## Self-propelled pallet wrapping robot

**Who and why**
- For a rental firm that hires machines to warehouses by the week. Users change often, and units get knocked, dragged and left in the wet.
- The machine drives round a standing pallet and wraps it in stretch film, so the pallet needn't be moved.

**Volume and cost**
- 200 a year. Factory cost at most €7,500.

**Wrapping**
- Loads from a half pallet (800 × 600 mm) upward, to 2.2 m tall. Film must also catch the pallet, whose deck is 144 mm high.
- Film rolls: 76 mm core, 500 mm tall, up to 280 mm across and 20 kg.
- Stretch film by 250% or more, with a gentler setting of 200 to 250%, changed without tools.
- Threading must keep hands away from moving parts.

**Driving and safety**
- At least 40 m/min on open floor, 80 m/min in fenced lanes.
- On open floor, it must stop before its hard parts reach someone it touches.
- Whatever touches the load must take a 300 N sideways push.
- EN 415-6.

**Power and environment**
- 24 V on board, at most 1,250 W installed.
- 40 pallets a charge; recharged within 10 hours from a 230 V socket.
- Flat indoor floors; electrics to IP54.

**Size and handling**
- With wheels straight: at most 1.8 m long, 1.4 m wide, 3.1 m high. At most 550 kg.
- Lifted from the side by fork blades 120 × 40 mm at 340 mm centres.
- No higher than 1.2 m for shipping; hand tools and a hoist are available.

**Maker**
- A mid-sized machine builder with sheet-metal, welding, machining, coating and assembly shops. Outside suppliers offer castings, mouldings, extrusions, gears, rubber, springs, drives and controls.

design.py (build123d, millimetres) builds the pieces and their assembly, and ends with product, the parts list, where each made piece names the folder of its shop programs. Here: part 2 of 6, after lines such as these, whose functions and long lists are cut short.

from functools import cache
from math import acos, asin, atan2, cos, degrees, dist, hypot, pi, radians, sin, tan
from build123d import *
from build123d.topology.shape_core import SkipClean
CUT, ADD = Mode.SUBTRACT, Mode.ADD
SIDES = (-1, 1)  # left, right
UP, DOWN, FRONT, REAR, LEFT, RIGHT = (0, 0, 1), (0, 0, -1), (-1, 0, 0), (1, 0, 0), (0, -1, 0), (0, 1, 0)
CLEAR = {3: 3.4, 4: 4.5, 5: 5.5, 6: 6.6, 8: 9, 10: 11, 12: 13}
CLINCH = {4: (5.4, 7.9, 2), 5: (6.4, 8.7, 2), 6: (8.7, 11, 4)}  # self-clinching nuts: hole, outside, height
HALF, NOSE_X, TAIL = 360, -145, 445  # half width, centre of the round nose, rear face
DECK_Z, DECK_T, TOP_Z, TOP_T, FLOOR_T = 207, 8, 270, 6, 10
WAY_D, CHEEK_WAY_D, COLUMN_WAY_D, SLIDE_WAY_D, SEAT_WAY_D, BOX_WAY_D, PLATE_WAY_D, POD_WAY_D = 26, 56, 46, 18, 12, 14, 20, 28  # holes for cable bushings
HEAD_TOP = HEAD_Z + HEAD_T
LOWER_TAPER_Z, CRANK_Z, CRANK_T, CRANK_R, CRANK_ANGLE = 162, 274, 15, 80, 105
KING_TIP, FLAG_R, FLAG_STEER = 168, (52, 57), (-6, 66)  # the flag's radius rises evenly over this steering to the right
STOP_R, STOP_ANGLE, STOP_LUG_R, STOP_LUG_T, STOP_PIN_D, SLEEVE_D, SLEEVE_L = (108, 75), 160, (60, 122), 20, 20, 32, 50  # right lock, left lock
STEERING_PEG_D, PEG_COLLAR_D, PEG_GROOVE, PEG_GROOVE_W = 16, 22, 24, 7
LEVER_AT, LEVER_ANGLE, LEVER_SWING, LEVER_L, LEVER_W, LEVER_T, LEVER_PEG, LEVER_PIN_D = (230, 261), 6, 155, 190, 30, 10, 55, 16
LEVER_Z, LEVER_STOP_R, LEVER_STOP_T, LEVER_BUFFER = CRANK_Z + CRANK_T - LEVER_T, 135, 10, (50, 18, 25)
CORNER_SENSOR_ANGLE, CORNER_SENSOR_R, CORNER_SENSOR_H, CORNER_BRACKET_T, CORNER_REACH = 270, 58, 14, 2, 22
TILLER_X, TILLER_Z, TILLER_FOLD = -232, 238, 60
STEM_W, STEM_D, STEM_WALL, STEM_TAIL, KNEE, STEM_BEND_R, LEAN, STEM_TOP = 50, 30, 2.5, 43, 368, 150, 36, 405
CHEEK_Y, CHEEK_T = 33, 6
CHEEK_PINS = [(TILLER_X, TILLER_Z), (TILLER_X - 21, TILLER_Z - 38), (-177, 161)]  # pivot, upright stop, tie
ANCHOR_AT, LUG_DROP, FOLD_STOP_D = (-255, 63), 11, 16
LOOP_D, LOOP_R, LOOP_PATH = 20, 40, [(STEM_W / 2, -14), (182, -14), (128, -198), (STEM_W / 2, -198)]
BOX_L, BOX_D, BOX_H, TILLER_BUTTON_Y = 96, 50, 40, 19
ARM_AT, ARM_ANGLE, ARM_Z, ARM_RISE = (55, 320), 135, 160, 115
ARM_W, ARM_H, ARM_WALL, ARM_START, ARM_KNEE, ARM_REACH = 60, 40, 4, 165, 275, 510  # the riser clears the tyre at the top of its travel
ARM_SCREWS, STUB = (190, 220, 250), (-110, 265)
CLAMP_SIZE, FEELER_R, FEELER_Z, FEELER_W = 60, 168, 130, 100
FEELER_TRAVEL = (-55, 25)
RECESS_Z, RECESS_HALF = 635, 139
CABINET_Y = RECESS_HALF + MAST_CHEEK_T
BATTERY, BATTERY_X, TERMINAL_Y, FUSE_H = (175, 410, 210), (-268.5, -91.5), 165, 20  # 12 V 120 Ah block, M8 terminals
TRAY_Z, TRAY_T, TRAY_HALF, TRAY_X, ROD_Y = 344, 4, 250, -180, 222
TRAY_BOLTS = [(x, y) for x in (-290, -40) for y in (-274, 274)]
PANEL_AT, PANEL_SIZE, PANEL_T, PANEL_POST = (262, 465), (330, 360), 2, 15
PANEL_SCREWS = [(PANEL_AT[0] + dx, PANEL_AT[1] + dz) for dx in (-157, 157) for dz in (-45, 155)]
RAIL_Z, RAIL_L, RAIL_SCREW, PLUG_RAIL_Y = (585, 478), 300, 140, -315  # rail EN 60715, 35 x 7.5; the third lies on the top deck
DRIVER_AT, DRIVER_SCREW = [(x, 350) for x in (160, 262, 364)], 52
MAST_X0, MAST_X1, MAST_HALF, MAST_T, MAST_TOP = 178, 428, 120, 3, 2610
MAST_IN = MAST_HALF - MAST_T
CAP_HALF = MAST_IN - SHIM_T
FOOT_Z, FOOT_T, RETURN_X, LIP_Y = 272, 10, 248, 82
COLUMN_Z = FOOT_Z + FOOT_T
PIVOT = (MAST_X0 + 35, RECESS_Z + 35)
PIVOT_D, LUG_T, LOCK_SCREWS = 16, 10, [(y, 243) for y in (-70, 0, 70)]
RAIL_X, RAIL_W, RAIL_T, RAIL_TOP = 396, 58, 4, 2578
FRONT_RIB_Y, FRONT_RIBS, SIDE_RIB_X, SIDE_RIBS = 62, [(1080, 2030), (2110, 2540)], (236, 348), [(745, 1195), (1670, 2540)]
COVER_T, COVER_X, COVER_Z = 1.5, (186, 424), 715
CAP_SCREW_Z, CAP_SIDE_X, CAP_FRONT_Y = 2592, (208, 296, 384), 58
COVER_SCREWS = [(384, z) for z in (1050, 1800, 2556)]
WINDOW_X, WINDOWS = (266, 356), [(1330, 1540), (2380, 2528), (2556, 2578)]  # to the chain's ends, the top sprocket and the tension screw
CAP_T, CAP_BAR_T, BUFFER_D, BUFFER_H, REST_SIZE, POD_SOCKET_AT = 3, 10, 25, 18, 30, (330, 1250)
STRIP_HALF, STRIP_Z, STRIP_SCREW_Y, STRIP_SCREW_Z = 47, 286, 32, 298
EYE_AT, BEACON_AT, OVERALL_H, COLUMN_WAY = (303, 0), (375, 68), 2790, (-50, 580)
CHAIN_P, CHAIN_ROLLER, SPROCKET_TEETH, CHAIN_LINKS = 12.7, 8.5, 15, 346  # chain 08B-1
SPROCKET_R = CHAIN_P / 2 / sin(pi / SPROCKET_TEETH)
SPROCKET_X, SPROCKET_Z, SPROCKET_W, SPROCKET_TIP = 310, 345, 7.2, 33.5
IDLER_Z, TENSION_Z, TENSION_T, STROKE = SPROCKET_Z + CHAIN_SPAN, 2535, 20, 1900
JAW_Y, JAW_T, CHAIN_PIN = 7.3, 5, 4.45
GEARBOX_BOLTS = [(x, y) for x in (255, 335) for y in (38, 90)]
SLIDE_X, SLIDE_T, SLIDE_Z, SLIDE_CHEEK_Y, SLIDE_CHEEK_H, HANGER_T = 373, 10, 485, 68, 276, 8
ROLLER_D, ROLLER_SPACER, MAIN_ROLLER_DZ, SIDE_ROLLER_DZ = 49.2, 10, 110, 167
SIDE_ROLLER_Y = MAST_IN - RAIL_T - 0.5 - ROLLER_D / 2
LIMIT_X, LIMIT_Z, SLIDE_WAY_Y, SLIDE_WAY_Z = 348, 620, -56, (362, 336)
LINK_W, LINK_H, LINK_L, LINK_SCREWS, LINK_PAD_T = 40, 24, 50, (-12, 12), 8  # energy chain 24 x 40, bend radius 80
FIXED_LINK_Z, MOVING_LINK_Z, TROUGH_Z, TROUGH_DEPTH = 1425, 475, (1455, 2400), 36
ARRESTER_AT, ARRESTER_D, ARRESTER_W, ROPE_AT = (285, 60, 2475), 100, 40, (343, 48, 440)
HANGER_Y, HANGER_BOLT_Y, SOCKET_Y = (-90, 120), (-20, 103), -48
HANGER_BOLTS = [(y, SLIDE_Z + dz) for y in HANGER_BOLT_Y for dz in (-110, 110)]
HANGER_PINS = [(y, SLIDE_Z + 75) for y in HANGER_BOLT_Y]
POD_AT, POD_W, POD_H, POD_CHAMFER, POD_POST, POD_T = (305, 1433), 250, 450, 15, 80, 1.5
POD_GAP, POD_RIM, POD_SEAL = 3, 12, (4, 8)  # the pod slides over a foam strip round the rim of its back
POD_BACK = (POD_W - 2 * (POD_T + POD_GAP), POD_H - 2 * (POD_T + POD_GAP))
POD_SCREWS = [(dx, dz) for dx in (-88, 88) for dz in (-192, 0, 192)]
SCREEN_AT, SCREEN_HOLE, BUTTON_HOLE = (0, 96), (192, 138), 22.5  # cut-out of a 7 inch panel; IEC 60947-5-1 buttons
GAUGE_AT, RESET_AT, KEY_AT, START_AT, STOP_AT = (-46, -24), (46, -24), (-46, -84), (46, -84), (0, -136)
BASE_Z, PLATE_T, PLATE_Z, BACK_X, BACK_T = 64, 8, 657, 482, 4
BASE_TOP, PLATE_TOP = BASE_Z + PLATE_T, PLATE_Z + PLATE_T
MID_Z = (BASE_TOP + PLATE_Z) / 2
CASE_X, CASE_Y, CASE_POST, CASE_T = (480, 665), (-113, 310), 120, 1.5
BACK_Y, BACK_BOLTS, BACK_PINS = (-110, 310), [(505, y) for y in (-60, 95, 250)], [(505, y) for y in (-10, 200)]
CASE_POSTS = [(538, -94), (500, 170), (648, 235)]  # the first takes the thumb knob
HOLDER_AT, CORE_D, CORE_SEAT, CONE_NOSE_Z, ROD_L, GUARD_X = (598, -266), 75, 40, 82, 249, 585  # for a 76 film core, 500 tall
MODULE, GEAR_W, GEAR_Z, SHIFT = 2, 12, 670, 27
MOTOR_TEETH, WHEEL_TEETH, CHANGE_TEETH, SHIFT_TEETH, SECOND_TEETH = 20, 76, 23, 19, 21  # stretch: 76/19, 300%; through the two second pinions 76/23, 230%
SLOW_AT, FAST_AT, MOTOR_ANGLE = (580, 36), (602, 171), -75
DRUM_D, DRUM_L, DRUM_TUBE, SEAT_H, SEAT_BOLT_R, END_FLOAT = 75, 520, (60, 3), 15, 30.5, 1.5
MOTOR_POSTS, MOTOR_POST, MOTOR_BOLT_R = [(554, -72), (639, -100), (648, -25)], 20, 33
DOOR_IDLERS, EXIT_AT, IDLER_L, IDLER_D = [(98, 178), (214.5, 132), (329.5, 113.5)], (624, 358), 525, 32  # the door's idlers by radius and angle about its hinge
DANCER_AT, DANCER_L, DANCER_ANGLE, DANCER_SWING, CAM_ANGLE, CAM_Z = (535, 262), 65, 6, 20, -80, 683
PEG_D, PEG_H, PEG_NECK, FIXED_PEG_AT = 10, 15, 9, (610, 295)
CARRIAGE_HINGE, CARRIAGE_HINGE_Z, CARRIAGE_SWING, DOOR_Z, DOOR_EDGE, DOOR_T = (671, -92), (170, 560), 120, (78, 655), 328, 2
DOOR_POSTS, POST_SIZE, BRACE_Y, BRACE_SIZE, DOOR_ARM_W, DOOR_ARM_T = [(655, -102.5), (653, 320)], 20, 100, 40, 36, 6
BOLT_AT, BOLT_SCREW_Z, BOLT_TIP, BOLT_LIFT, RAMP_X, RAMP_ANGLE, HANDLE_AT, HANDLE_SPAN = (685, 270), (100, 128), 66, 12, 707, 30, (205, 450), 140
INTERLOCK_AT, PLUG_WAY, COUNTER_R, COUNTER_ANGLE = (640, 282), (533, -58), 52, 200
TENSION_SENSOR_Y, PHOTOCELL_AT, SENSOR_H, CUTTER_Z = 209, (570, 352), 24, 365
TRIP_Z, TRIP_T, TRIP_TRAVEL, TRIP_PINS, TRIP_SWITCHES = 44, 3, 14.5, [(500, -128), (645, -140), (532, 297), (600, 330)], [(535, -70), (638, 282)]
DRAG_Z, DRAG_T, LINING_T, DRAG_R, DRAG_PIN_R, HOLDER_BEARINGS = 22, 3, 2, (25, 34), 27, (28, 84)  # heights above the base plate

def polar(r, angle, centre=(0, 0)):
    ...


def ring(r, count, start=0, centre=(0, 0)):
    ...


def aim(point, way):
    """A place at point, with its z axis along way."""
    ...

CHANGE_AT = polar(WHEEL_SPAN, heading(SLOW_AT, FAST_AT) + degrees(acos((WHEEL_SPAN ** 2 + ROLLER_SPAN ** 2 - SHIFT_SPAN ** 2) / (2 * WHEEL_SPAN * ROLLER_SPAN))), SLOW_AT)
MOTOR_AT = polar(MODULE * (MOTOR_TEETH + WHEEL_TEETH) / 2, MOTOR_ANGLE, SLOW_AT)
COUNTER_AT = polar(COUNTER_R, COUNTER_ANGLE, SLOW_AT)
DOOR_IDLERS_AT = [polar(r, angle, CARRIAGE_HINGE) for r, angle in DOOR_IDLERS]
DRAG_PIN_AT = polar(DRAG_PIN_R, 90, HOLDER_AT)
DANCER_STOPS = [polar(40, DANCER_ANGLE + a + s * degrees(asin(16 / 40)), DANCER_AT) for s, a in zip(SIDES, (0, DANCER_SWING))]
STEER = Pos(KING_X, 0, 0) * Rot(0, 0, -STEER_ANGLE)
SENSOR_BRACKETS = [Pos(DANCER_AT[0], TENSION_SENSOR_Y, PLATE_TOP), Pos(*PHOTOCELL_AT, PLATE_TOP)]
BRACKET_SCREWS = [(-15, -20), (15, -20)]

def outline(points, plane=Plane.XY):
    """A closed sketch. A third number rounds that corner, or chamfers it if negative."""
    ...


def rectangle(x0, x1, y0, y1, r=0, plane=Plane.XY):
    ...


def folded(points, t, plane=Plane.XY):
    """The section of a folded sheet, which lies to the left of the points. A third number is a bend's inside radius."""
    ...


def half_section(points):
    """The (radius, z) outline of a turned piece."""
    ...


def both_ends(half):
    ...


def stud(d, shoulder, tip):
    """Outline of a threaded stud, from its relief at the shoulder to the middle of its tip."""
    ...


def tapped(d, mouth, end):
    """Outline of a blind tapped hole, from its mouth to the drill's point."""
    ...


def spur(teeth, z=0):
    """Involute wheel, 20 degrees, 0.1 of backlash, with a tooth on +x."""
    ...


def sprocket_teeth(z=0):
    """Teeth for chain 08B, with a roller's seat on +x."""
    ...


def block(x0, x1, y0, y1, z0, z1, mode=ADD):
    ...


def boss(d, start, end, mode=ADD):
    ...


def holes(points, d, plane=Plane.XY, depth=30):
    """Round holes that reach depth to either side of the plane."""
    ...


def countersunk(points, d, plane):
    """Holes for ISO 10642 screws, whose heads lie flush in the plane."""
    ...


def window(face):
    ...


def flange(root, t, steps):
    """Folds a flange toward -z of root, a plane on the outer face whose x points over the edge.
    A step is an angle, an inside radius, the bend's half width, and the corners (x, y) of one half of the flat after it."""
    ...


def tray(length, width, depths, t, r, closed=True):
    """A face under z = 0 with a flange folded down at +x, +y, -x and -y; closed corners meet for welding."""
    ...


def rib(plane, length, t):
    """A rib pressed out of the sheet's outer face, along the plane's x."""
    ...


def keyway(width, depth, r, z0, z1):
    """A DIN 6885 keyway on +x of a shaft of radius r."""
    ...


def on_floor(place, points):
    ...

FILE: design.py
def make_crank(keyed=True):
    """Its flag is a ramp: the corner sensor reads the steering angle from the gap to it."""
    rim = [polar(r, CORNER_SENSOR_ANGLE - CRANK_ANGLE + steer) for r, steer in ((FLAG_R[0], FLAG_STEER[0]), (sum(FLAG_R) / 2, sum(FLAG_STEER) / 2), (FLAG_R[1], FLAG_STEER[1]))]
    flag = Face(Wire([Edge.make_line((0, 0), rim[0]), Edge.make_three_point_arc(*rim), Edge.make_line(rim[2], (0, 0))]))
    with BuildPart() as p:
        with BuildSketch():
            Circle(28)
            add(outline([(0, -15), (CRANK_R + 15, -15, 15), (CRANK_R + 15, 15, 15), (0, 15)]))
            add(flag)
        extrude(amount=CRANK_T)
        holes([(0, 0)], 25)
        if keyed:
            block(0, 15.8, -4, 4, 0, CRANK_T, CUT)
        holes([(CRANK_R, 0)], 12.2)
    return p.part


def make_spring_peg():  # the spring's hook lies in its groove
    r = PEG_D / 2
    with BuildPart() as p:
        revolve(half_section([(0, -7.5), (4.015, -7.5, -0.5), (4.015, 0), (r, 0), (r, PEG_NECK - 1.5), (r - 1, PEG_NECK - 1.5), (r - 1, PEG_NECK + 1.5), (r, PEG_NECK + 1.5), (r, PEG_H, -0.5), (0, PEG_H)]))
    return p.part


def make_steering_peg():  # the spring's hook lies in its groove
    r, collar, low, high = STEERING_PEG_D / 2, PEG_COLLAR_D / 2, PEG_GROOVE - PEG_GROOVE_W / 2, PEG_GROOVE + PEG_GROOVE_W / 2
    with BuildPart() as p:
        revolve(half_section([(0, -7), (6, -7, -0.5), (6, 0), (collar, 0), (collar, low), (r, low), (r, high), (collar, high), (collar, high + 5, -1), (0, high + 5)]))
    return p.part


def make_spring_lever():
    """It swings flat over the top deck and out through the right door, so that the spring stays level under the battery tray.
    Shut, it lies 10 degrees or more past centre. With the wheels straight, opening it takes the spring from 520 N to 220 N;
    at the right lock the spring is then still drawn out by 10, and stays hooked."""
    half = LEVER_W / 2
    with BuildPart() as p:
        with BuildSketch():
            Circle(half + 5)
            add(outline([(0, -half), (LEVER_L + half, -half, half), (LEVER_L + half, half, half), (0, half)]))
        extrude(amount=LEVER_T)
        holes([(0, 0)], LEVER_PIN_D + 0.2)
        holes([(LEVER_PEG, 0)], 12.2)
        holes([(LEVER_L, 0)], 8)
    return p.part


def make_lever_bracket():  # one stops the lever shut, the other carries the buffer that stops it open
    half, high = LEVER_BUFFER[0] / 2, LEVER_Z + LEVER_T - TOP_Z + 1
    with BuildPart() as p:
        extrude(outline([(-half, 0), (half, 0), (half, high, 4), (-half, high, 4)], Plane.XZ), amount=LEVER_STOP_T / 2, both=True)
        holes([(0, high / 2)], CLEAR[6], Plane.XZ)
    return p.part


def clevis_pin(d, grip, groove, tip_d=None):
    """A headed pin, with the groove for its DIN 6799 clip just beyond the grip."""
    r = d / 2 - 0.025
    tip = tip_d / 2 if tip_d else r
    with BuildPart() as p:
        revolve(half_section([(0, 3), (r + 3, 3, -0.8), (r + 3, 0), (r, 0), (r, -grip), (groove / 2, -grip), (groove / 2, -grip - CLIPS[groove][1] - 0.05), (tip, -grip - CLIPS[groove][1] - 0.05), (tip, -grip - 4, -0.8), (0, -grip - 4)]))
    return p.part


CLIPS = {8: (16, 1), 12: (23, 1.3)}  # groove: outside, thickness
CHEEK_GRIP, LEVER_GRIP = 2 * (CHEEK_Y + CHEEK_T) + 0.6, TOP_Z - DECK_Z + 0.5
PIVOT_GRIP, STOP_GRIP = 2 * CABINET_Y + 0.8, TOP_Z - DECK_Z + SLEEVE_L


def make_cheek_pin():
    return clevis_pin(12, CHEEK_GRIP, 8)


def make_lever_pin():  # it turns in both decks, and its collar carries the lever
    r, collar, groove = LEVER_PIN_D / 2, LEVER_Z - TOP_Z, -LEVER_GRIP - CLIPS[12][1] - 0.05
    with BuildPart() as p:
        revolve(half_section([(0, collar + LEVER_T - 2), (r, collar + LEVER_T - 2, -0.8), (r, collar), (r + 5, collar), (r + 5, 0), (r, 0), (r, -LEVER_GRIP), (6, -LEVER_GRIP), (6, groove), (r, groove), (r, -LEVER_GRIP - 5, -0.8), (0, -LEVER_GRIP - 5)]))
    return p.part


def make_stop_pin():
    return clevis_pin(STOP_PIN_D, STOP_GRIP, 12, 16)


def make_mast_pin():
    r, seat, t = PIVOT_D / 2, PIVOT_GRIP / 2, CLIPS[12][1] + 0.05
    with BuildPart() as p:
        revolve(half_section(both_ends([(r, seat), (6, seat), (6, seat + t), (r, seat + t), (r, seat + 5, -1), (0, seat + 5)])))
    return p.part


def sensor_bracket(d, height, play, t=3):
    with BuildPart() as p:
        extrude(folded([(-32, 0), (t, 0, t), (t, height + d)], t, Plane.YZ), amount=23, both=True)
        r = d / 2 + 0.15
        window(rectangle(-r - play, r + play, height - r, height + r, r, Plane.XZ))
        holes(BRACKET_SCREWS, CLEAR[5], depth=4)
    return p.part


def make_corner_bracket():  # one holds the corner sensor, the other the brake sensor
    return sensor_bracket(12, CORNER_SENSOR_H, 2, CORNER_BRACKET_T)


def make_sensor_bracket():
    return sensor_bracket(18, SENSOR_H, 2)


def coil(outer, wire, length):
    with BuildPart() as p:
        revolve(half_section([(outer / 2 - wire, 0), (outer / 2, 0), (outer / 2, length), (outer / 2 - wire, length)]))
    return p.part


def spring_line(name):
    """Place and fitted length of a spring that is hooked between two pins."""
    a, b, gap_a, gap_b = SPRING_ENDS[name]
    way = (b - a).normalized()
    return aim(a + way * gap_a, way), round((b - a).length - gap_a - gap_b, 1)


LEVER = Pos(*LEVER_AT, LEVER_Z) * Rot(0, 0, LEVER_ANGLE)
CAM = Pos(*DANCER_AT, CAM_Z) * Rot(0, 0, CAM_ANGLE)
CAM_PEG_R, CAM_PEG_ANGLE, CAM_THROW, CAM_R = 35, 150, 9, 19
CAM_PEG = polar(CAM_PEG_R, CAM_PEG_ANGLE)
# A tension spring's free and fitted lengths both end in front of its pins. Its hooks reach on round them: measured inside the hooks, the steering, tiller and dancer springs are 39, 20 and 18 longer.
SPRINGS = {  # outside, wire, active coils, free length
    "Steering spring": (40, 5.6, 82, 525), "Tiller spring": (31, 3.5, 13, 96), "Dancer spring": (16, 2, 11, 47), "Bolt spring": (14, 1, 12, 80), "Drag spring": (42, 3.5, 2, 37)}
SPRING_ENDS = {
    "Steering spring": ((STEER * Pos(*polar(CRANK_R, CRANK_ANGLE), CRANK_Z + CRANK_T + PEG_GROOVE)).position, (LEVER * Pos(LEVER_PEG, 0, LEVER_T + PEG_GROOVE)).position, PEG_COLLAR_D / 2 + 0.5, PEG_COLLAR_D / 2 + 0.5),
    "Tiller spring": ((STEER * Pos(ANCHOR_AT[0], 0, ANCHOR_AT[1])).position, (STEER * Pos(TILLER_X, 0, TILLER_Z - STEM_TAIL - LUG_DROP)).position, 6.8, 12),
    "Dancer spring": ((CAM * Pos(*CAM_PEG, -PEG_NECK)).position, Vector(*FIXED_PEG_AT, PLATE_TOP + PEG_NECK), PEG_D / 2 + 0.2, PEG_D / 2 + 0.2),
    "Drag spring": (Vector(*HOLDER_AT, BASE_TOP), Vector(*HOLDER_AT, BASE_TOP + DRAG_Z), 0, 0),
    "Bolt spring": (Vector(*BOLT_AT, DOOR_Z[0] + 4), Vector(*BOLT_AT, 147), 0, 0)}


def spring(name):
    return coil(*SPRINGS[name][:2], spring_line(name)[1])


def make_steering_spring():
    return spring("Steering spring")


def make_tiller_spring():
    return spring("Tiller spring")


def make_dancer_spring():
    return spring("Dancer spring")


def make_drag_spring():
    return spring("Drag spring")


def make_bolt_spring():
    return spring("Bolt spring")


# ---------------------------------------------------------------- tiller

def make_tiller_cheek():
    with BuildPart() as p:
        extrude(outline([(-272, HEAD_TOP), (-162, HEAD_TOP), (-162, 176, 10), (-204, 203, 8), (-204, 260, 14), (-272, 260, 10)], Plane.XZ), amount=CHEEK_T / 2, both=True)
        holes(CHEEK_PINS, 12.2, Plane.XZ)
    return p.part


STEM_PATH = [(0, 0, -STEM_TAIL), (0, 0, KNEE), (STEM_TOP * sin(radians(LEAN)), 0, KNEE + STEM_TOP * cos(radians(LEAN)))]


def make_tiller_stem():
    with BuildPart() as p:
        with BuildLine(Plane.XZ) as path:
            FilletPolyline(*[(x, z) for x, _, z in STEM_PATH], radius=STEM_BEND_R)
        with BuildSketch(Plane.XY.offset(-STEM_TAIL)):
            RectangleRounded(STEM_D, STEM_W, 5)
            RectangleRounded(STEM_D - 2 * STEM_WALL, STEM_W - 2 * STEM_WALL, 5 - STEM_WALL, mode=CUT)
        sweep(path=path.line)
        holes([(0, 0)], 12.5, Plane.XZ)
    return p.part


def bush(outer, bore, length):
    with BuildPart() as p:
        revolve(half_section([(bore / 2, 0), (outer / 2, 0), (outer / 2, length, -0.5), (bore / 2, length)]))
    return p.part


def make_tiller_boss():
    return bush(20, 12.2, CHEEK_Y - STEM_W / 2 - 0.4)


def make_tiller_lug():
    with BuildPart() as p:
        extrude(outline([(-STEM_D / 2, 0), (-7, -LUG_DROP - 8, 6), (7, -LUG_DROP - 8, 6), (STEM_D / 2, 0)], Plane.XZ), amount=2, both=True)
        holes([(0, -LUG_DROP)], 7, Plane.XZ)
    return p.part


def make_tiller_loop():
    with BuildPart() as p:
        with BuildLine(Plane.YZ) as path:
            FilletPolyline(*LOOP_PATH, radius=LOOP_R)
        with BuildSketch(Plane((0, *LOOP_PATH[0]), z_dir=RIGHT)):
            Circle(LOOP_D / 2)
            Circle(LOOP_D / 2 - 1.5, mode=CUT)
        sweep(path=path.line)
    return p.part


def box_tube(w, h, wall, r, plane, length):
    extrude(rectangle(-w / 2, w / 2, -h / 2, h / 2, r, plane), amount=length / 2, both=True)
    extrude(rectangle(wall - w / 2, w / 2 - wall, wall - h / 2, h / 2 - wall, r - wall, plane), amount=length / 2, both=True, mode=CUT)


def make_button_box():
    with BuildPart() as p:
        box_tube(BOX_D, BOX_H, 2, 4, Plane.XZ, BOX_L)
        holes([(0, s * TILLER_BUTTON_Y) for s in SIDES], BUTTON_HOLE, Plane.XY.offset(BOX_H / 2), 5)
        holes([(0, 0)], BOX_WAY_D, Plane.XY.offset(-BOX_H / 2), 5)
    return p.part


# ---------------------------------------------------------------- feeler

def make_feeler_stub():
    with BuildPart() as p:
        extrude(rectangle(-25, 25, -15, 15, 3, Plane.YZ.offset(STUB[0])), amount=STUB[1] - STUB[0])
        holes([(x, 0) for x in ARM_SCREWS], 8)
    return p.part


ARM_MITRE = 22.5
ARM_TUBES = {  # length on the centre line, mitre at its start and at its end
    "socket": (ARM_KNEE - ARM_START, 0, -ARM_MITRE), "riser": (ARM_RISE * 2 ** 0.5, ARM_MITRE, ARM_MITRE),
    "reach": (ARM_REACH - CLAMP_SIZE / 2 - ARM_KNEE - ARM_RISE, -ARM_MITRE, 0)}


def arm_tube(name, screws=()):
    length, start, end = ARM_TUBES[name]
    with BuildPart() as p:
        box_tube(ARM_W, ARM_H, ARM_WALL, 6, Plane.YZ.offset(length / 2), length + ARM_H)
        split(bisect_by=Plane((0, 0, 0), z_dir=(1, 0, -tan(radians(start)))))
        split(bisect_by=Plane((length, 0, 0), z_dir=(-1, 0, tan(radians(end)))))
        if screws:
            holes([(x - ARM_START, 0) for x in screws], CLEAR[8], Plane.XY.offset(ARM_H / 2), 8)
    return p.part


def make_feeler_socket():
    return arm_tube("socket", ARM_SCREWS)


def make_feeler_riser():
    return arm_tube("riser")


def make_feeler_reach():
    return arm_tube("reach")


def make_spindle_clamp():
    with BuildPart() as p:
        Box(CLAMP_SIZE, CLAMP_SIZE, CLAMP_SIZE)
        holes([(0, 0)], 25, depth=CLAMP_SIZE)
        boss(10, (0, 0, 0), (CLAMP_SIZE, 0, 0), CUT)
    return p.part


CLAMP_Z = ARM_Z + ARM_RISE
COLLAR_TOP = CLAMP_Z - CLAMP_SIZE / 2 - FEELER_TRAVEL[1] - FEELER_Z
KNOB_SEAT = CLAMP_Z + CLAMP_SIZE / 2 - FEELER_TRAVEL[0] - FEELER_Z


def make_feeler_spindle():
    with BuildPart() as p:
        revolve(half_section([*tapped(8, -34.5, -16.5)[::-1], (9.98, -34.5, -0.8), (9.98, 45), (15, 45), (15, COLLAR_TOP), (12.45, COLLAR_TOP), (12.45, KNOB_SEAT, -0.8), *stud(10, KNOB_SEAT, KNOB_SEAT + 18)]))
    return p.part


# ---------------------------------------------------------------- battery tray and switchgear plate

def make_battery_tray():
    foot, low = TRAY_HALF + 38, TOP_Z - TRAY_Z + TRAY_T
    with BuildPart() as p:
        section = [(foot, low), (TRAY_HALF, low, 4), (TRAY_HALF, 0, 4), (-TRAY_HALF, 0, 4), (-TRAY_HALF, low, 4), (-foot, low)]
        extrude(folded(section, TRAY_T, Plane.YZ.offset(BATTERY_X[0] - 60)), amount=BATTERY_X[1] - BATTERY_X[0] + 135)
        holes(TRAY_BOLTS, CLEAR[6], depth=80)
        holes([(TRAY_X, s * ROD_Y) for s in SIDES], CLEAR[8])
    return p.part


def make_battery_clamp():
    with BuildPart() as p:
        extrude(folded([(-30, 24), (-30, 0, 3), (30, 0, 3), (30, 24)], 3, Plane.XZ), amount=ROD_Y + 18, both=True)
        holes([(0, s * ROD_Y) for s in SIDES], CLEAR[8])
    return p.part


RAIL_SCREWS = [(PANEL_AT[0] + s * RAIL_SCREW, z) for z in RAIL_Z for s in SIDES]
DRIVER_SCREWS = [(x, z + s * DRIVER_SCREW) for x, z in DRIVER_AT for s in SIDES]


def make_switchgear_plate():
    (x, z), (w, h) = PANEL_AT, PANEL_SIZE
    with BuildPart() as p:
        extrude(rectangle(x - w / 2, x + w / 2, z - h / 2, z + h / 2, 4, Plane.XZ), amount=PANEL_T)
        holes(PANEL_SCREWS, CLEAR[5], Plane.XZ)
        holes(RAIL_SCREWS + DRIVER_SCREWS, CLINCH[4][0], Plane.XZ)
    return p.part


# ---------------------------------------------------------------- mast

LEFT_WALL, RIGHT_WALL, FRONT_WALL = Plane.XZ.offset(MAST_HALF), Plane.XZ.offset(-MAST_HALF), Plane.YZ.offset(MAST_X0)
POD_STUDS = [(POD_AT[0] + dx, POD_AT[1] + dz) for dx, dz in POD_SCREWS]
CAP_SIDE_SCREWS = [(x, CAP_SCREW_Z) for x in CAP_SIDE_X]
CAP_FRONT_SCREWS = [(s * CAP_FRONT_Y, CAP_SCREW_Z) for s in SIDES]
LIMIT_SCREWS = [(LIMIT_X + dx, z - 14) for z in (LIMIT_Z, LIMIT_Z + STROKE) for dx in (-7, 7)]
COLUMN_RIBS = [(Plane((MAST_X0, s * FRONT_RIB_Y, (a + b) / 2), UP, FRONT), b - a) for s in SIDES for a, b in FRONT_RIBS]
COLUMN_RIBS += [(Plane((x, MAST_HALF, (a + b) / 2), UP, RIGHT), b - a) for x in SIDE_RIB_X for a, b in [(SIDE_RIBS[0][0], SIDE_RIBS[1][1] - 60)]]
COVER_RIBS = [(Plane((x, -COVER_T, (a + b) / 2), UP, LEFT), b - a) for x in SIDE_RIB_X for a, b in SIDE_RIBS]


def make_column(ribs=COLUMN_RIBS):
    section = [(MAST_X1, LIP_Y), (MAST_X1, MAST_HALF, 3), (MAST_X0, MAST_HALF, 3), (MAST_X0, -MAST_HALF, 3), (RETURN_X, -MAST_HALF)]
    with BuildPart() as p:
        extrude(folded(section, MAST_T, Plane.XY.offset(COLUMN_Z)), amount=MAST_TOP - COLUMN_Z)
        holes([PIVOT], 26.3, Plane.XZ, MAST_HALF + 1)
        holes(CAP_SIDE_SCREWS, CLEAR[5], RIGHT_WALL)
        holes(CAP_SIDE_SCREWS[:1], CLEAR[5], LEFT_WALL)
        holes(CAP_FRONT_SCREWS, CLEAR[5], FRONT_WALL)
        holes(POD_STUDS[:3], CLINCH[6][0], LEFT_WALL)
        holes(LIMIT_SCREWS, CLEAR[4], RIGHT_WALL)
        holes([COLUMN_WAY], COLUMN_WAY_D, FRONT_WALL)
        for plane, length in ribs:
            rib(plane, length, MAST_T)
    return p.part


def make_column_side():  # under the side cover, with windows to the lift drive
    with BuildPart() as p:
        extrude(folded([(RETURN_X, -MAST_HALF), (MAST_X1, -MAST_HALF, 3), (MAST_X1, -LIP_Y)], MAST_T, Plane.XY.offset(COLUMN_Z)), amount=MAST_TOP - COLUMN_Z)
        for z0, z1 in WINDOWS:
            window(rectangle(*WINDOW_X, z0, z1, 10, LEFT_WALL))
        holes(CAP_SIDE_SCREWS[1:], CLEAR[5], LEFT_WALL)
        holes(COVER_SCREWS, 5, LEFT_WALL)
        holes(POD_STUDS[3:], 6, LEFT_WALL)
        holes([POD_SOCKET_AT], 20.5, LEFT_WALL)
    return p.part


def guide_rail(tapped_through):
    half, depth = RAIL_W / 2, MAST_IN - LIP_Y
    with BuildPart() as p:
        extrude(folded([(-half, depth), (-half, 0, 4), (half, 0, 4), (half, depth)], RAIL_T), amount=RAIL_TOP - COLUMN_Z)
        for points, d in tapped_through:
            holes([(x - RAIL_X, z - COLUMN_Z) for x, z in points], d, Plane.XZ, 5)
    return p.part


def make_left_rail():  # tapped together with the wall for the pod and the side cover
    return guide_rail([(POD_STUDS[3:], 6), (COVER_SCREWS, 5)])


def make_right_rail():
    return guide_rail([])


def make_link_pad():  # for the fixed end of the energy chain
    with BuildPart() as p:
        block(0, LINK_PAD_T, -LINK_W / 2, LINK_W / 2, -LINK_L / 2, LINK_L / 2)
        holes([(0, z) for z in LINK_SCREWS], 5, Plane.YZ)
    return p.part


def make_chain_trough():  # the energy chain's standing run lies in it
    half = LINK_W / 2 + 6
    with BuildPart() as p:
        extrude(folded([(TROUGH_DEPTH, half), (0, half, 2), (0, -half, 2), (TROUGH_DEPTH, -half)], 2), amount=TROUGH_Z[1] - TROUGH_Z[0])
    return p.part


BUFFER_AT = (SLIDE_X + SLIDE_T / 2, 0)


def make_mast_foot():
    with BuildPart() as p:
        extrude(rectangle(MAST_X0, MAST_X1, -MAST_HALF, MAST_HALF, 6), amount=FOOT_T)
        countersunk([(x, -y) for x, y in GEARBOX_BOLTS], 8, Plane((0, 0, 0), (1, 0, 0), DOWN))
        holes([BUFFER_AT], 6)
    return p.part


def make_foot_lug():
    with BuildPart() as p:
        extrude(rectangle(-100, 100, 222, 310, 10, Plane.YZ), amount=LUG_T)
        holes(LOCK_SCREWS, CLEAR[10], Plane.YZ)
        holes([(s * STRIP_SCREW_Y, STRIP_SCREW_Z) for s in SIDES], CLEAR[5], Plane.YZ)
    return p.part


def make_pivot_boss():
    with BuildPart() as p:
        revolve(half_section([(PIVOT_D / 2 + 0.15, -MAST_T), (13, -MAST_T, -0.5), (13, 0), (19, 0), (19, RECESS_HALF - MAST_HALF - 0.5, -1), (PIVOT_D / 2 + 0.15, RECESS_HALF - MAST_HALF - 0.5, -0.5)]))
    return p.part


def make_tension_bar():
    with BuildPart() as p:
        block(-20, 20, -MAST_IN, MAST_IN, 0, TENSION_T)
        holes([(0, 0), (0, ARRESTER_AT[1])], CLEAR[10])
    return p.part


def make_side_cover(ribs=COVER_RIBS):
    with BuildPart() as p:
        block(*COVER_X, -COVER_T, 0, COVER_Z, MAST_TOP)
        holes(CAP_SIDE_SCREWS + COVER_SCREWS, CLEAR[5], Plane.XZ)
        holes(POD_STUDS, CLEAR[6], Plane.XZ)
        holes([POD_SOCKET_AT], 32, Plane.XZ)
        for plane, length in ribs:
            rib(plane, length, COVER_T)
    return p.part


def make_slot_strip():
    with BuildPart() as p:
        block(-COVER_T, 0, -STRIP_HALF, STRIP_HALF, STRIP_Z, MAST_TOP)
        holes([(s * STRIP_SCREW_Y, CAP_SCREW_Z) for s in SIDES], CLEAR[5], Plane.YZ)
        holes([(s * STRIP_SCREW_Y, STRIP_SCREW_Z) for s in SIDES], CLINCH[5][0], Plane.YZ)
    return p.part


def make_mast_cap():
    x0, x1, y, drop = MAST_X0 + MAST_T, MAST_X1 - COVER_T, CAP_HALF - 6, 25
    with BuildPart() as p:
        block(x0 + 6, x1 - 6, -y, y, -CAP_T, 0)
        for turn, root, half in ((0, (x1 - 6, 0), LIP_Y - 2), (180, (x0 + 6, 0), y), *[(s * 90, ((x0 + x1) / 2, s * y), (x1 - x0) / 2 - 6) for s in SIDES]):
            flange(Plane(Pos(*root) * Rot(0, 0, turn)), CAP_T, [(90, 3, half, [(0, half), (drop, half)])])
        holes([(x, z - MAST_TOP) for x, z in CAP_SIDE_SCREWS], CLINCH[5][0], Plane.XZ, MAST_HALF)
        holes([(y, z - MAST_TOP) for y, z in CAP_FRONT_SCREWS], CLINCH[5][0], FRONT_WALL)
        holes([(s * STRIP_SCREW_Y, CAP_SCREW_Z - MAST_TOP) for s in SIDES], CLINCH[5][0], Plane.YZ.offset(x1))
        holes([EYE_AT], CLEAR[10], depth=4)
        holes([BEACON_AT], BUTTON_HOLE, depth=4)
    return p.part


def make_cap_bar():  # it takes the lifting eye and the top buffer to the cap's sides
    x, span = EYE_AT[0], CAP_HALF - 9
    half = [(x - 30, span, 5), (x + 30, span, 5), (x + 30, 30, 10), (BUFFER_AT[0] + 20, 30, 10)]
    with BuildPart() as p:
        extrude(outline(half + [(u, -v, r) for u, v, r in half[::-1]]), amount=-CAP_BAR_T)
        holes([EYE_AT], 10)
        holes([BUFFER_AT], 6)
    return p.part


# ---------------------------------------------------------------- lift

def make_drive_sprocket():
    with BuildPart() as p:
        extrude(sprocket_teeth(-SPROCKET_W / 2), amount=SPROCKET_W, dir=UP)
        revolve(half_section([(0, -20), (19, -20, -1), (19, 0), (0, 0)]))
        holes([(0, 0)], 18)
        block(0, 11.8, -3, 3, -20, 10, CUT)
    return p.part


def make_top_sprocket():
    with BuildPart() as p:
        extrude(sprocket_teeth(-SPROCKET_W / 2), amount=SPROCKET_W, dir=UP)
        revolve(half_section([(0, -16), (19, -16, -1), (19, 0), (0, 0)]))
        revolve(half_section([(0, -17), (13, -17), (13, -4.5), (14.995, -4.5), (14.995, 4), (0, 4)]), mode=CUT)
    return p.part


FORK_HALF, FORK_TOP = 18, 68  # the screw draws it up by 15, more than a link


def make_tension_fork():
    out = FORK_HALF + 5
    with BuildPart() as p:
        extrude(folded([(out, -18), (out, FORK_TOP, 5), (-out, FORK_TOP, 5), (-out, -18)], 5, Plane.YZ), amount=20, both=True)
        holes([(0, 0)], 10.2, Plane.XZ)
        holes([(0, 0)], CLEAR[10], Plane.XY.offset(FORK_TOP), 8)
    return p.part


def make_roller_spacer():
    return bush(15, 10.2, ROLLER_SPACER)


def make_sprocket_spacer():
    return bush(15, 10.2, FORK_HALF - 4.5)


def make_guide_roller():
    r = ROLLER_D / 2
    with BuildPart() as p:
        revolve(half_section([(13, -4.5), (r, -4.5, -1), (r, 13.5, -1), (14.97, 13.5, -0.5), (14.97, 0), (13, 0)]))
    return p.part

def make_slide_plate():
    low, ear, waist = COLUMN_Z + BUFFER_H - SLIDE_Z, SIDE_ROLLER_Y + 15, SLIDE_CHEEK_Y + SLIDE_T + 4
    high = MAST_TOP - CAP_T - CAP_BAR_T - BUFFER_H - STROKE - SLIDE_Z
    half = [(ear, low, 8), (ear, -SIDE_ROLLER_DZ + 18, 4), (waist, -SIDE_ROLLER_DZ + 18, 4), (waist, SIDE_ROLLER_DZ - 18, 4), (ear, SIDE_ROLLER_DZ - 18, 4), (ear, SIDE_ROLLER_DZ + 18, 8), (40, SIDE_ROLLER_DZ + 18, 4), (25, high, 4)]
    with BuildPart() as p:
        extrude(outline(half + [(-y, z, r) for y, z, r in half[::-1]], Plane.YZ), amount=SLIDE_T)
        holes([(s * SIDE_ROLLER_Y, t * SIDE_ROLLER_DZ) for s in SIDES for t in SIDES], 10, Plane.YZ)
        holes([(SLIDE_WAY_Y, z - SLIDE_Z) for z in SLIDE_WAY_Z], SLIDE_WAY_D, Plane.YZ)
        holes([(SLIDE_WAY_Y, MOVING_LINK_Z + z - SLIDE_Z) for z in LINK_SCREWS], 5, Plane.YZ)
        for s in SIDES:
            window(rectangle(-38, 38, s * 45, s * 145, 15, Plane.YZ))
    return p.part


def make_slide_cheek():
    with BuildPart() as p:
        block(SLIDE_X + SLIDE_T, BACK_X - HANGER_T, -SLIDE_T / 2, SLIDE_T / 2, -SLIDE_CHEEK_H / 2, SLIDE_CHEEK_H / 2)
        holes([(RAIL_X, s * MAIN_ROLLER_DZ) for s in SIDES], 10, Plane.XZ)
        window(rectangle(RAIL_X + 5, BACK_X - 26, -80, 80, 20, Plane.XZ))
    return p.part


def make_hanger():
    w, h = SOCKET_HOLE
    with BuildPart() as p:
        extrude(rectangle(*HANGER_Y, -SLIDE_CHEEK_H / 2 - 8, SLIDE_CHEEK_H / 2 + 8, 8, Plane.YZ), amount=-HANGER_T)
        window(rectangle(-5, 58, -120, 120, 15, Plane.YZ))
        window(rectangle(SOCKET_Y - w / 2, SOCKET_Y + w / 2, -h / 2, h / 2, 2, Plane.YZ))
        holes([(y, z - SLIDE_Z) for y, z in SOCKET_SCREWS], 4, Plane.YZ)
        holes([(y, z - SLIDE_Z) for y, z in HANGER_BOLTS], 6, Plane.YZ)
        holes([(y, z - SLIDE_Z) for y, z in HANGER_PINS], 12, Plane.YZ)
    return p.part


def make_chain_anchor():
    """One of two jaws. The long pins of the chain's connecting link pass through both."""
    x = SPROCKET_X + SPROCKET_R
    with BuildPart() as p:
        extrude(outline([(SLIDE_X, -25), (SLIDE_X, 25), (x - 8, 14, 5), (x - 8, -14, 5)], Plane.XZ), amount=JAW_T / 2, both=True)
        holes([(x, s * CHAIN_P / 2) for s in SIDES], 4.5, Plane.XZ)
    return p.part


def make_rope_lug():  # the load arrester's hook goes through it
    x = ROPE_AT[0]
    with BuildPart() as p:
        extrude(outline([(SLIDE_X, -25), (SLIDE_X, 25), (x - 11, 14, 8), (x - 11, -14, 8)], Plane.XZ), amount=4, both=True)
        holes([(x + 2, 0)], 10, Plane.XZ)
    return p.part


def make_limit_flag():
    with BuildPart() as p:
        extrude(outline([(SLIDE_X, 60), (SLIDE_X, 78), (LIMIT_X + 10, 78, 4), (LIMIT_X + 10, MAST_IN - 14.5, 2), (LIMIT_X - 10, MAST_IN - 14.5, 2), (LIMIT_X - 10, 60, 10)]), amount=6, both=True)
    return p.part


# ---------------------------------------------------------------- control pod

def make_pod():  # its corners are welded shut and dressed
    r, c = 2, POD_CHAMFER
    leg = (r + POD_T) * tan(pi / 8)
    slant, wall = c * 2 ** 0.5 - 2 * leg, POD_POST + 2 * POD_T - c - leg
    with BuildPart() as p:
        x, y = POD_W / 2 - c - leg, POD_H / 2 - c - leg
        block(-x, x, -y, y, -POD_T, 0)
        for k in range(4):
            out, half = ((x, y), (y, x))[k % 2]
            wide = half + c - 0.3
            flange(Plane(Rot(0, 0, 90 * k) * Pos(out, 0, 0)), POD_T, [(45, r, half, [(0, half), (slant, half + c - 1)]), (45, r, half + c - 1, [(0, wide), (wall, wide)])])
        (x, y), (w, h) = SCREEN_AT, SCREEN_HOLE
        block(x - w / 2, x + w / 2, y - h / 2, y + h / 2, -5, 5, CUT)
        holes([GAUGE_AT], 52.5, depth=5)
        holes([RESET_AT, KEY_AT, START_AT, STOP_AT], BUTTON_HOLE, depth=5)
        holes(POD_SCREWS, CLEAR[6], depth=5)
    return p.part


def make_pod_back():  # the pod's posts clamp it to the side cover; its corners are welded shut
    with BuildPart() as p:
        tray(*POD_BACK, [POD_RIM] * 4, POD_T, POD_T)
        holes(POD_SCREWS, CLEAR[6], depth=5)
        holes([(POD_SOCKET_AT[0] - POD_AT[0], POD_AT[1] - POD_SOCKET_AT[1])], POD_WAY_D, depth=5)
    return p.part


# ---------------------------------------------------------------- carriage

SEAT_BOLTS_AT = [q for at in (SLOW_AT, FAST_AT) for q in ring(SEAT_BOLT_R, 3, 180, at)]


def carriage_holes():
    holes([SLOW_AT, FAST_AT], 40.1)
    holes(SEAT_BOLTS_AT + [EXIT_AT] + DOOR_POSTS, CLEAR[6])
    holes(BACK_BOLTS, CLEAR[8])
    holes(BACK_PINS, 8)
    holes([DANCER_AT], 16)


def base_plan():
    (x0, x1), (y0, y1), (hx, hy), (ex, ey), y = CASE_X, CASE_Y, HOLDER_AT, EXIT_AT, BOLT_AT[1]
    return outline([(x0, y1, 6), (x0, y0 - 30, 40), (hx - 50, hy - 52, 50), (hx + 56, hy - 52, 50), (x1, y0, 40), (x1, y - 55, 15), (RAMP_X, y - 22, 8), (RAMP_X, y + 18, 8), (x1, y + 50, 15),
                    (x1, DOOR_EDGE + 8, 10), (ex + 20, ey + 20, 16), (ex - 22, ey + 20, 18), (ex - 54, y1, 15)])


def make_base_plate():  # the ramp on its ear lifts the door bolt as the door is pushed home
    rise = PLATE_T - 1
    with BuildPart() as p:
        extrude(base_plan(), amount=PLATE_T)
        extrude(outline([(RAMP_X, 1), (RAMP_X, PLATE_T), (RAMP_X - rise / tan(radians(RAMP_ANGLE)), PLATE_T)], Plane.XZ), amount=-HALF, mode=CUT)
        carriage_holes()
        holes([HOLDER_AT], CLEAR[10])
        holes([BOLT_AT], 11.5)
        holes(DANCER_STOPS + [DRAG_PIN_AT], 8)
        holes(TRIP_PINS, 9)
        holes(TRIP_SWITCHES, 12)
    return p.part


def make_trip_plate():
    """It hangs loose under the whole carriage. A foot lifts it with 20 N, the switches open after 2, and the lift stops within 8 more."""
    with BuildPart() as p:
        extrude(base_plan(), amount=-TRIP_T)
        holes(TRIP_PINS, CLEAR[5])
        holes([BOLT_AT], 12)
    return p.part


def make_trip_pin():  # loose in the base plate, so that the trip plate can tilt
    head = BASE_TOP - TRIP_Z
    with BuildPart() as p:
        revolve(half_section([*tapped(5, 0, 10)[::-1], (4, 0, -0.5), (4, head), (7, head), (7, head + 3, -0.5), (0, head + 3)]))
    return p.part


INTERLOCK_SCREWS = [(INTERLOCK_AT[0], INTERLOCK_AT[1] + s * 10) for s in SIDES]


def make_top_plate():
    (x0, x1), (y0, y1), (ex, ey) = CASE_X, CASE_Y, EXIT_AT
    with BuildPart() as p:
        extrude(outline([(x0, y1), (x0, y0), (x1, y0), (x1, DOOR_EDGE + 8, 10), (ex + 20, ey + 20, 16), (PHOTOCELL_AT[0] - 24, ey + 20, 8), (PHOTOCELL_AT[0] - 24, y1, 5)]), amount=PLATE_T)
        carriage_holes()
        holes(CASE_POSTS + MOTOR_POSTS, 6)
        holes([q for place in SENSOR_BRACKETS for q in on_floor(place, BRACKET_SCREWS)], 5)
        holes(INTERLOCK_SCREWS, CLEAR[4])
        holes([COUNTER_AT], 12)
        holes([CHANGE_AT], 14)
        holes([FIXED_PEG_AT], 8)
        holes([PLUG_WAY], PLATE_WAY_D)
    return p.part


BACK = Plane((BACK_X, sum(BACK_Y) / 2, MID_Z), UP, FRONT)
SOCKET_SCREWS, SOCKET_HOLE = [(SOCKET_Y + dy, SLIDE_Z + dz) for dy in (-16, 16) for dz in (-51.5, 51.5)], (35, 82)  # 16-pin housing, size 16 B: screws 103 x 32, cut-out 82 x 35
CUTTER_SCREWS = [(507, CUTTER_Z + s * 14) for s in SIDES]


def make_back_plate():
    across = Plane(BACK.location.inverse() * Plane.YZ.offset(BACK_X).location)
    with BuildPart() as p:
        tray(PLATE_Z - BASE_TOP, BACK_Y[1] - BACK_Y[0], (36, 36, 36, 36), BACK_T, 4, closed=False)
        holes(BACK_BOLTS, CLEAR[8], Plane(BACK.location.inverse()), 700)
        holes(HANGER_BOLTS, CLEAR[6], across)
        holes(HANGER_PINS, 12.3, across)
        holes(BACK_PINS, 8.1, Plane(BACK.location.inverse()), 700)
        window(rectangle(SOCKET_Y - 24.5, SOCKET_Y + 24.5, SLIDE_Z - 59.5, SLIDE_Z + 59.5, 5, across))  # round the socket
        holes(CUTTER_SCREWS, 4, Plane(BACK.location.inverse() * Plane.XZ.offset(-BACK_Y[1]).location))
    return p.part


def make_bearing_seat():  # H7 for a 6005: the lower bearing stands on the floor, the upper one floats under a wave washer
    with BuildPart() as p:
        revolve(half_section([(17.5, -4), (19.98, -4, -0.5), (19.98, 0), (37, 0), (37, SEAT_H, -0.8), (23.51, SEAT_H, -1), (23.51, 3), (17.5, 3)]))
        holes(ring(SEAT_BOLT_R, 3), 6)
    return p.part


SHOULDER = PLATE_Z - SEAT_H - MID_Z  # roller shafts are drawn about the middle of the film
GEAR_SEAT, HIGH_GEAR_Z = GEAR_Z - MID_Z, GEAR_Z + GEAR_W + 2 + SHIFT
SLOW_KEY, FAST_KEY = (GEAR_SEAT, GEAR_SEAT + GEAR_W - 0.2), (GEAR_SEAT + 1, GEAR_SEAT + 64)
SLOW_KEYWAY = (SLOW_KEY[0] - 3, SLOW_KEY[1] + 4)
DETENT_Z = GEAR_Z + 33
JOURNAL_R = 12.505  # k5 for a 6005
ROLLER_SHAFT = [(0, -SHOULDER - 13), (JOURNAL_R, -SHOULDER - 13, -0.8), (JOURNAL_R, -SHOULDER), (15, -SHOULDER), (15, SHOULDER - END_FLOAT), (JOURNAL_R, SHOULDER - END_FLOAT), (JOURNAL_R, GEAR_SEAT, -0.8)]


def make_slow_shaft():
    end = GEAR_SEAT + GEAR_W - 0.5
    with BuildPart() as p:
        revolve(half_section([*ROLLER_SHAFT, (9.97, GEAR_SEAT), (9.97, end, -0.5), *tapped(8, end, end - 18)]))
        keyway(6, 6, 12.5, *SLOW_KEYWAY)
    return p.part


def make_fast_shaft():
    end = GEAR_SEAT + 68
    with BuildPart() as p:
        revolve(half_section([*ROLLER_SHAFT, (7.47, GEAR_SEAT), (7.47, end, -0.8), (0, end)]))
        keyway(5, 3, 7.5, *FAST_KEY)
        for z in (DETENT_Z, DETENT_Z + SHIFT):
            with Locations(aim((-7.47, 0, z - MID_Z), REAR)):
                Cone(1.5, 0, 1.5 * tan(radians(31)), align=(Align.CENTER, Align.CENTER, Align.MIN), mode=CUT)
    return p.part


def tube(d, wall, length):
    with BuildPart() as p:
        Cylinder(d / 2, length)
        Hole(d / 2 - wall)
    return p.part


def make_roller_tube():
    return tube(*DRUM_TUBE, DRUM_L)


def make_roller_disc():
    return tube(DRUM_TUBE[0] - 2 * DRUM_TUBE[1] - 0.4, 11.6, 6)


def make_roller_sleeve():
    return tube(DRUM_D, (DRUM_D - DRUM_TUBE[0] - 0.1) / 2, DRUM_L)


LIGHTENING = ring(COUNTER_R, 6, 30), 20


def keyed_bore(d, width, to):
    holes([(0, 0)], d, depth=60)
    block(0, to, -width / 2, width / 2, -60, 60, CUT)


def gear(teeth, bore, key, to, lightened=False):
    with BuildPart() as p:
        extrude(spur(teeth), amount=GEAR_W, dir=UP)
        keyed_bore(bore, key, to)
        if lightened:
            holes(*LIGHTENING)
    return p.part


def make_low_wheel():  # its holes are counted for the length of film
    return gear(WHEEL_TEETH, 20, 6, 12.8, True)


def make_motor_pinion():
    return gear(MOTOR_TEETH, 15, 5, 9.8)


CHANGE_L = HIGH_GEAR_Z + GEAR_W - GEAR_Z


def make_change_pinion():  # it runs on two bronze bushes, and a second pinion is pressed on its top
    seat = CHANGE_L - GEAR_W
    with BuildPart() as p:
        extrude(spur(CHANGE_TEETH), amount=GEAR_W, dir=UP)
        revolve(half_section([(0, GEAR_W), (15.5, GEAR_W), (15.5, seat), (13.52, seat), (13.52, CHANGE_L - 1), (13, CHANGE_L), (0, CHANGE_L)]))
        holes([(0, 0)], 19, depth=60)
    return p.part


def make_gear_stud():  # plug welded from under the top plate, and dressed flush
    shoulder = GEAR_Z - PLATE_TOP
    end = shoulder + CHANGE_L + 0.3
    with BuildPart() as p:
        revolve(half_section([(0, -6), (6.98, -6, -0.8), (6.98, 0), (11, 0), (11, shoulder), (7.48, shoulder), (7.48, end, -0.5), *tapped(6, end, end - 12)]))
    return p.part


def make_shift_pinion():
    with BuildPart() as p:
        extrude(spur(SHIFT_TEETH), amount=GEAR_W, dir=UP)
        revolve(half_section([(0, GEAR_W), (15.5, GEAR_W), (15.5, GEAR_W + 2), (13.52, GEAR_W + 2), (13.52, 40, -0.5), *stud(24, 40, 54)]))
        keyed_bore(15, 5.05, 9.8)
        boss(5, (0, 0, DETENT_Z - GEAR_Z), (-20, 0, DETENT_Z - GEAR_Z), CUT)
    return p.part


def make_second_pinion():
    with BuildPart() as p:
        extrude(spur(SECOND_TEETH), amount=GEAR_W, dir=UP)
        holes([(0, 0)], 27)
    return p.part


SHIFT_STOP = SHIFT + 1


def make_shift_stem():  # its shoulder meets the cover just past the upper detent, and runs clear of it
    top = PLATE_TOP + CASE_POST - SHIFT_STOP - GEAR_Z - 40
    with BuildPart() as p:
        revolve(half_section([(12, 0), (16, 0, -0.5), (16, top, -1), (7, top), (7, 82), *stud(8, 82, 94), (0, 31 + 11.25 * tan(radians(31))), (11.25, 31), (11.25, 15), (12, 15)]))
    return p.part


def make_motor_plate():
    with BuildPart() as p:
        with BuildSketch():
            with Locations(*MOTOR_POSTS):
                Circle(9)
            with Locations(MOTOR_AT):
                Circle(46)
            make_hull()
        extrude(amount=6)
        holes([MOTOR_AT], 40.2)
        holes(MOTOR_POSTS, CLEAR[6])
        countersunk([(x, -y) for x, y in ring(MOTOR_BOLT_R, 4, 45, MOTOR_AT)], 5, Plane((0, 0, 0), (1, 0, 0), DOWN))
    return p.part


def make_idler_tube():
    end = IDLER_L / 2
    half = [(IDLER_D / 2, end, -0.5), (13.99, end, -0.4), (13.99, end - 8), (13, end - 8)]
    with BuildPart() as p:
        revolve(half_section(both_ends(half)))
    return p.part


def idler_shaft(length):
    end, clip, r = length / 2, IDLER_L / 2, 5.995  # g6 for a 6001, which a shoulder and a clip locate
    half = [(7, clip - 8), (r, clip - 8), (r, clip), (4, clip), (4, clip + 1.05), (r, clip + 1.05), (r, end, -0.5), *tapped(6, end, end - 10)]
    with BuildPart() as p:
        revolve(half_section(both_ends(half)))
    return p.part


DANCER_GAP = PLATE_Z - BASE_TOP - 32


def make_idler_shaft():
    return idler_shaft(PLATE_Z - BASE_TOP)


IDLER_SPACER = 4
DOOR_ARM_GAP = IDLER_L + 2 * IDLER_SPACER + 0.4


def make_door_idler_shaft():  # g6 for two 6001, each between a shoulder and a spacer
    end, shoulder, r = DOOR_ARM_GAP / 2, IDLER_L / 2 - 8, 5.995
    with BuildPart() as p:
        revolve(half_section(both_ends([(7, shoulder), (r, shoulder), (r, end, -0.5), *tapped(6, end, end - 12)])))
    return p.part


def make_dancer_idler_shaft():
    return idler_shaft(DANCER_GAP)


DANCER_SHAFT_L = CAM_Z + 12 - BASE_Z


def make_dancer_shaft():  # the cam's set screw passes through it
    with BuildPart() as p:
        Cylinder(6, DANCER_SHAFT_L)
        holes([(0, DANCER_SHAFT_L / 2 - 6)], 5.1, Plane.XZ)
    return p.part


def make_dancer_arm():
    with BuildPart() as p:
        extrude(rectangle(-12, DANCER_L + 12, -12, 12, 12), amount=4, both=True)
        holes([(0, 0)], 12.2)
        holes([(DANCER_L, 0)], CLEAR[6])
    return p.part


def make_dancer_bush():
    with BuildPart() as p:
        revolve(half_section([(6.05, -PLATE_T), (8.02, -PLATE_T, -0.5), (8.02, 0), (11, 0), (11, 7.8, -0.5), (6.05, 7.8)]))
    return p.part


def make_dancer_cam():  # an eccentric, which nears the tension sensor by 3 as the film's pull rises from 20 to 65 N
    with BuildPart() as p:
        with BuildSketch():
            with Locations((0, -CAM_THROW)):
                Circle(CAM_R)
            add(rectangle(-9, CAM_PEG_R + 9, -9, 9, 9), rotation=CAM_PEG_ANGLE)
        extrude(amount=12)
        holes([(0, 0)], 12)
        holes([CAM_PEG], 8)
        boss(5, (0, 0, 6), (0, -30, 6), CUT)
    return p.part


def make_door_post():  # the left one carries the hinges, and the door shuts against the right one
    end = (PLATE_Z - BASE_TOP) / 2
    with BuildPart() as p:
        Box(POST_SIZE, POST_SIZE, 2 * end)
        for s in SIDES:
            revolve(half_section([(0, s * end), *tapped(6, s * end, s * (end - 10))]), mode=CUT)
    return p.part


HANDLE_SCREWS = [(HANDLE_AT[0] + s * HANDLE_SPAN / 2, HANDLE_AT[1]) for s in SIDES]
KEY_Z = 605
KEY_SCREWS = [(INTERLOCK_AT[1] + s * 14, KEY_Z) for s in SIDES]
DOOR_X = CASE_X[1] - DOOR_T


def make_entry_guard():
    with BuildPart() as p:
        block(GUARD_X, DOOR_POSTS[0][0] - POST_SIZE / 2, 0, DOOR_T, *DOOR_Z)
    return p.part


def make_carriage_door():
    with BuildPart() as p:
        block(DOOR_X, CASE_X[1], CARRIAGE_HINGE[1] + 0.5, DOOR_EDGE, *DOOR_Z)
        holes(HANDLE_SCREWS + [(BOLT_AT[1], z) for z in BOLT_SCREW_Z], CLEAR[6], Plane.YZ.offset(DOOR_X))
        holes(KEY_SCREWS, CLEAR[4], Plane.YZ.offset(DOOR_X))
    return p.part


def make_door_arm():  # each finger is an arc about the hinge, and passes between the rollers' shafts
    x = DOOR_X - BRACE_SIZE / 2 - 1
    roots = [degrees(acos((x - CARRIAGE_HINGE[0]) / r)) for r, _ in DOOR_IDLERS]
    fingers = [Edge.make_three_point_arc(*[polar(r, a, CARRIAGE_HINGE) for a in (root, (root + tip) / 2, tip)]) for (r, tip), root in zip(DOOR_IDLERS, roots)]
    with BuildPart() as p:
        with BuildSketch():
            add(rectangle(DOOR_X - BRACE_SIZE, DOOR_X, (fingers[0] @ 0).Y - DOOR_ARM_W / 2 - 6, (fingers[-1] @ 0).Y + DOOR_ARM_W / 2 + 2, 3))
            for finger in fingers:
                SlotArc(finger, DOOR_ARM_W)
        extrude(amount=DOOR_ARM_T / 2, both=True)
        holes(DOOR_IDLERS_AT, CLEAR[6])
    return p.part


def make_door_brace():  # it keeps the two arms from twisting under the film's pull
    with BuildPart() as p:
        box_tube(BRACE_SIZE, BRACE_SIZE, 2, 4, Plane.XY, DOOR_ARM_GAP)
    return p.part


def make_bolt_guide():
    x, reach = CASE_X[1] - BOLT_AT[0], 13
    with BuildPart() as p:
        extrude(folded([(reach, 150), (x, 150, 3), (x, DOOR_Z[0], 3), (reach, DOOR_Z[0])], 3, Plane.XZ), amount=15, both=True)
        holes([(0, 0)], 10.3, Plane.XY.offset(DOOR_Z[0]), 10)
        holes([(0, 0)], 7.3, Plane.XY.offset(150), 10)
        holes([(0, z) for z in BOLT_SCREW_Z], CLEAR[6], Plane.YZ.offset(x), 10)
    return p.part
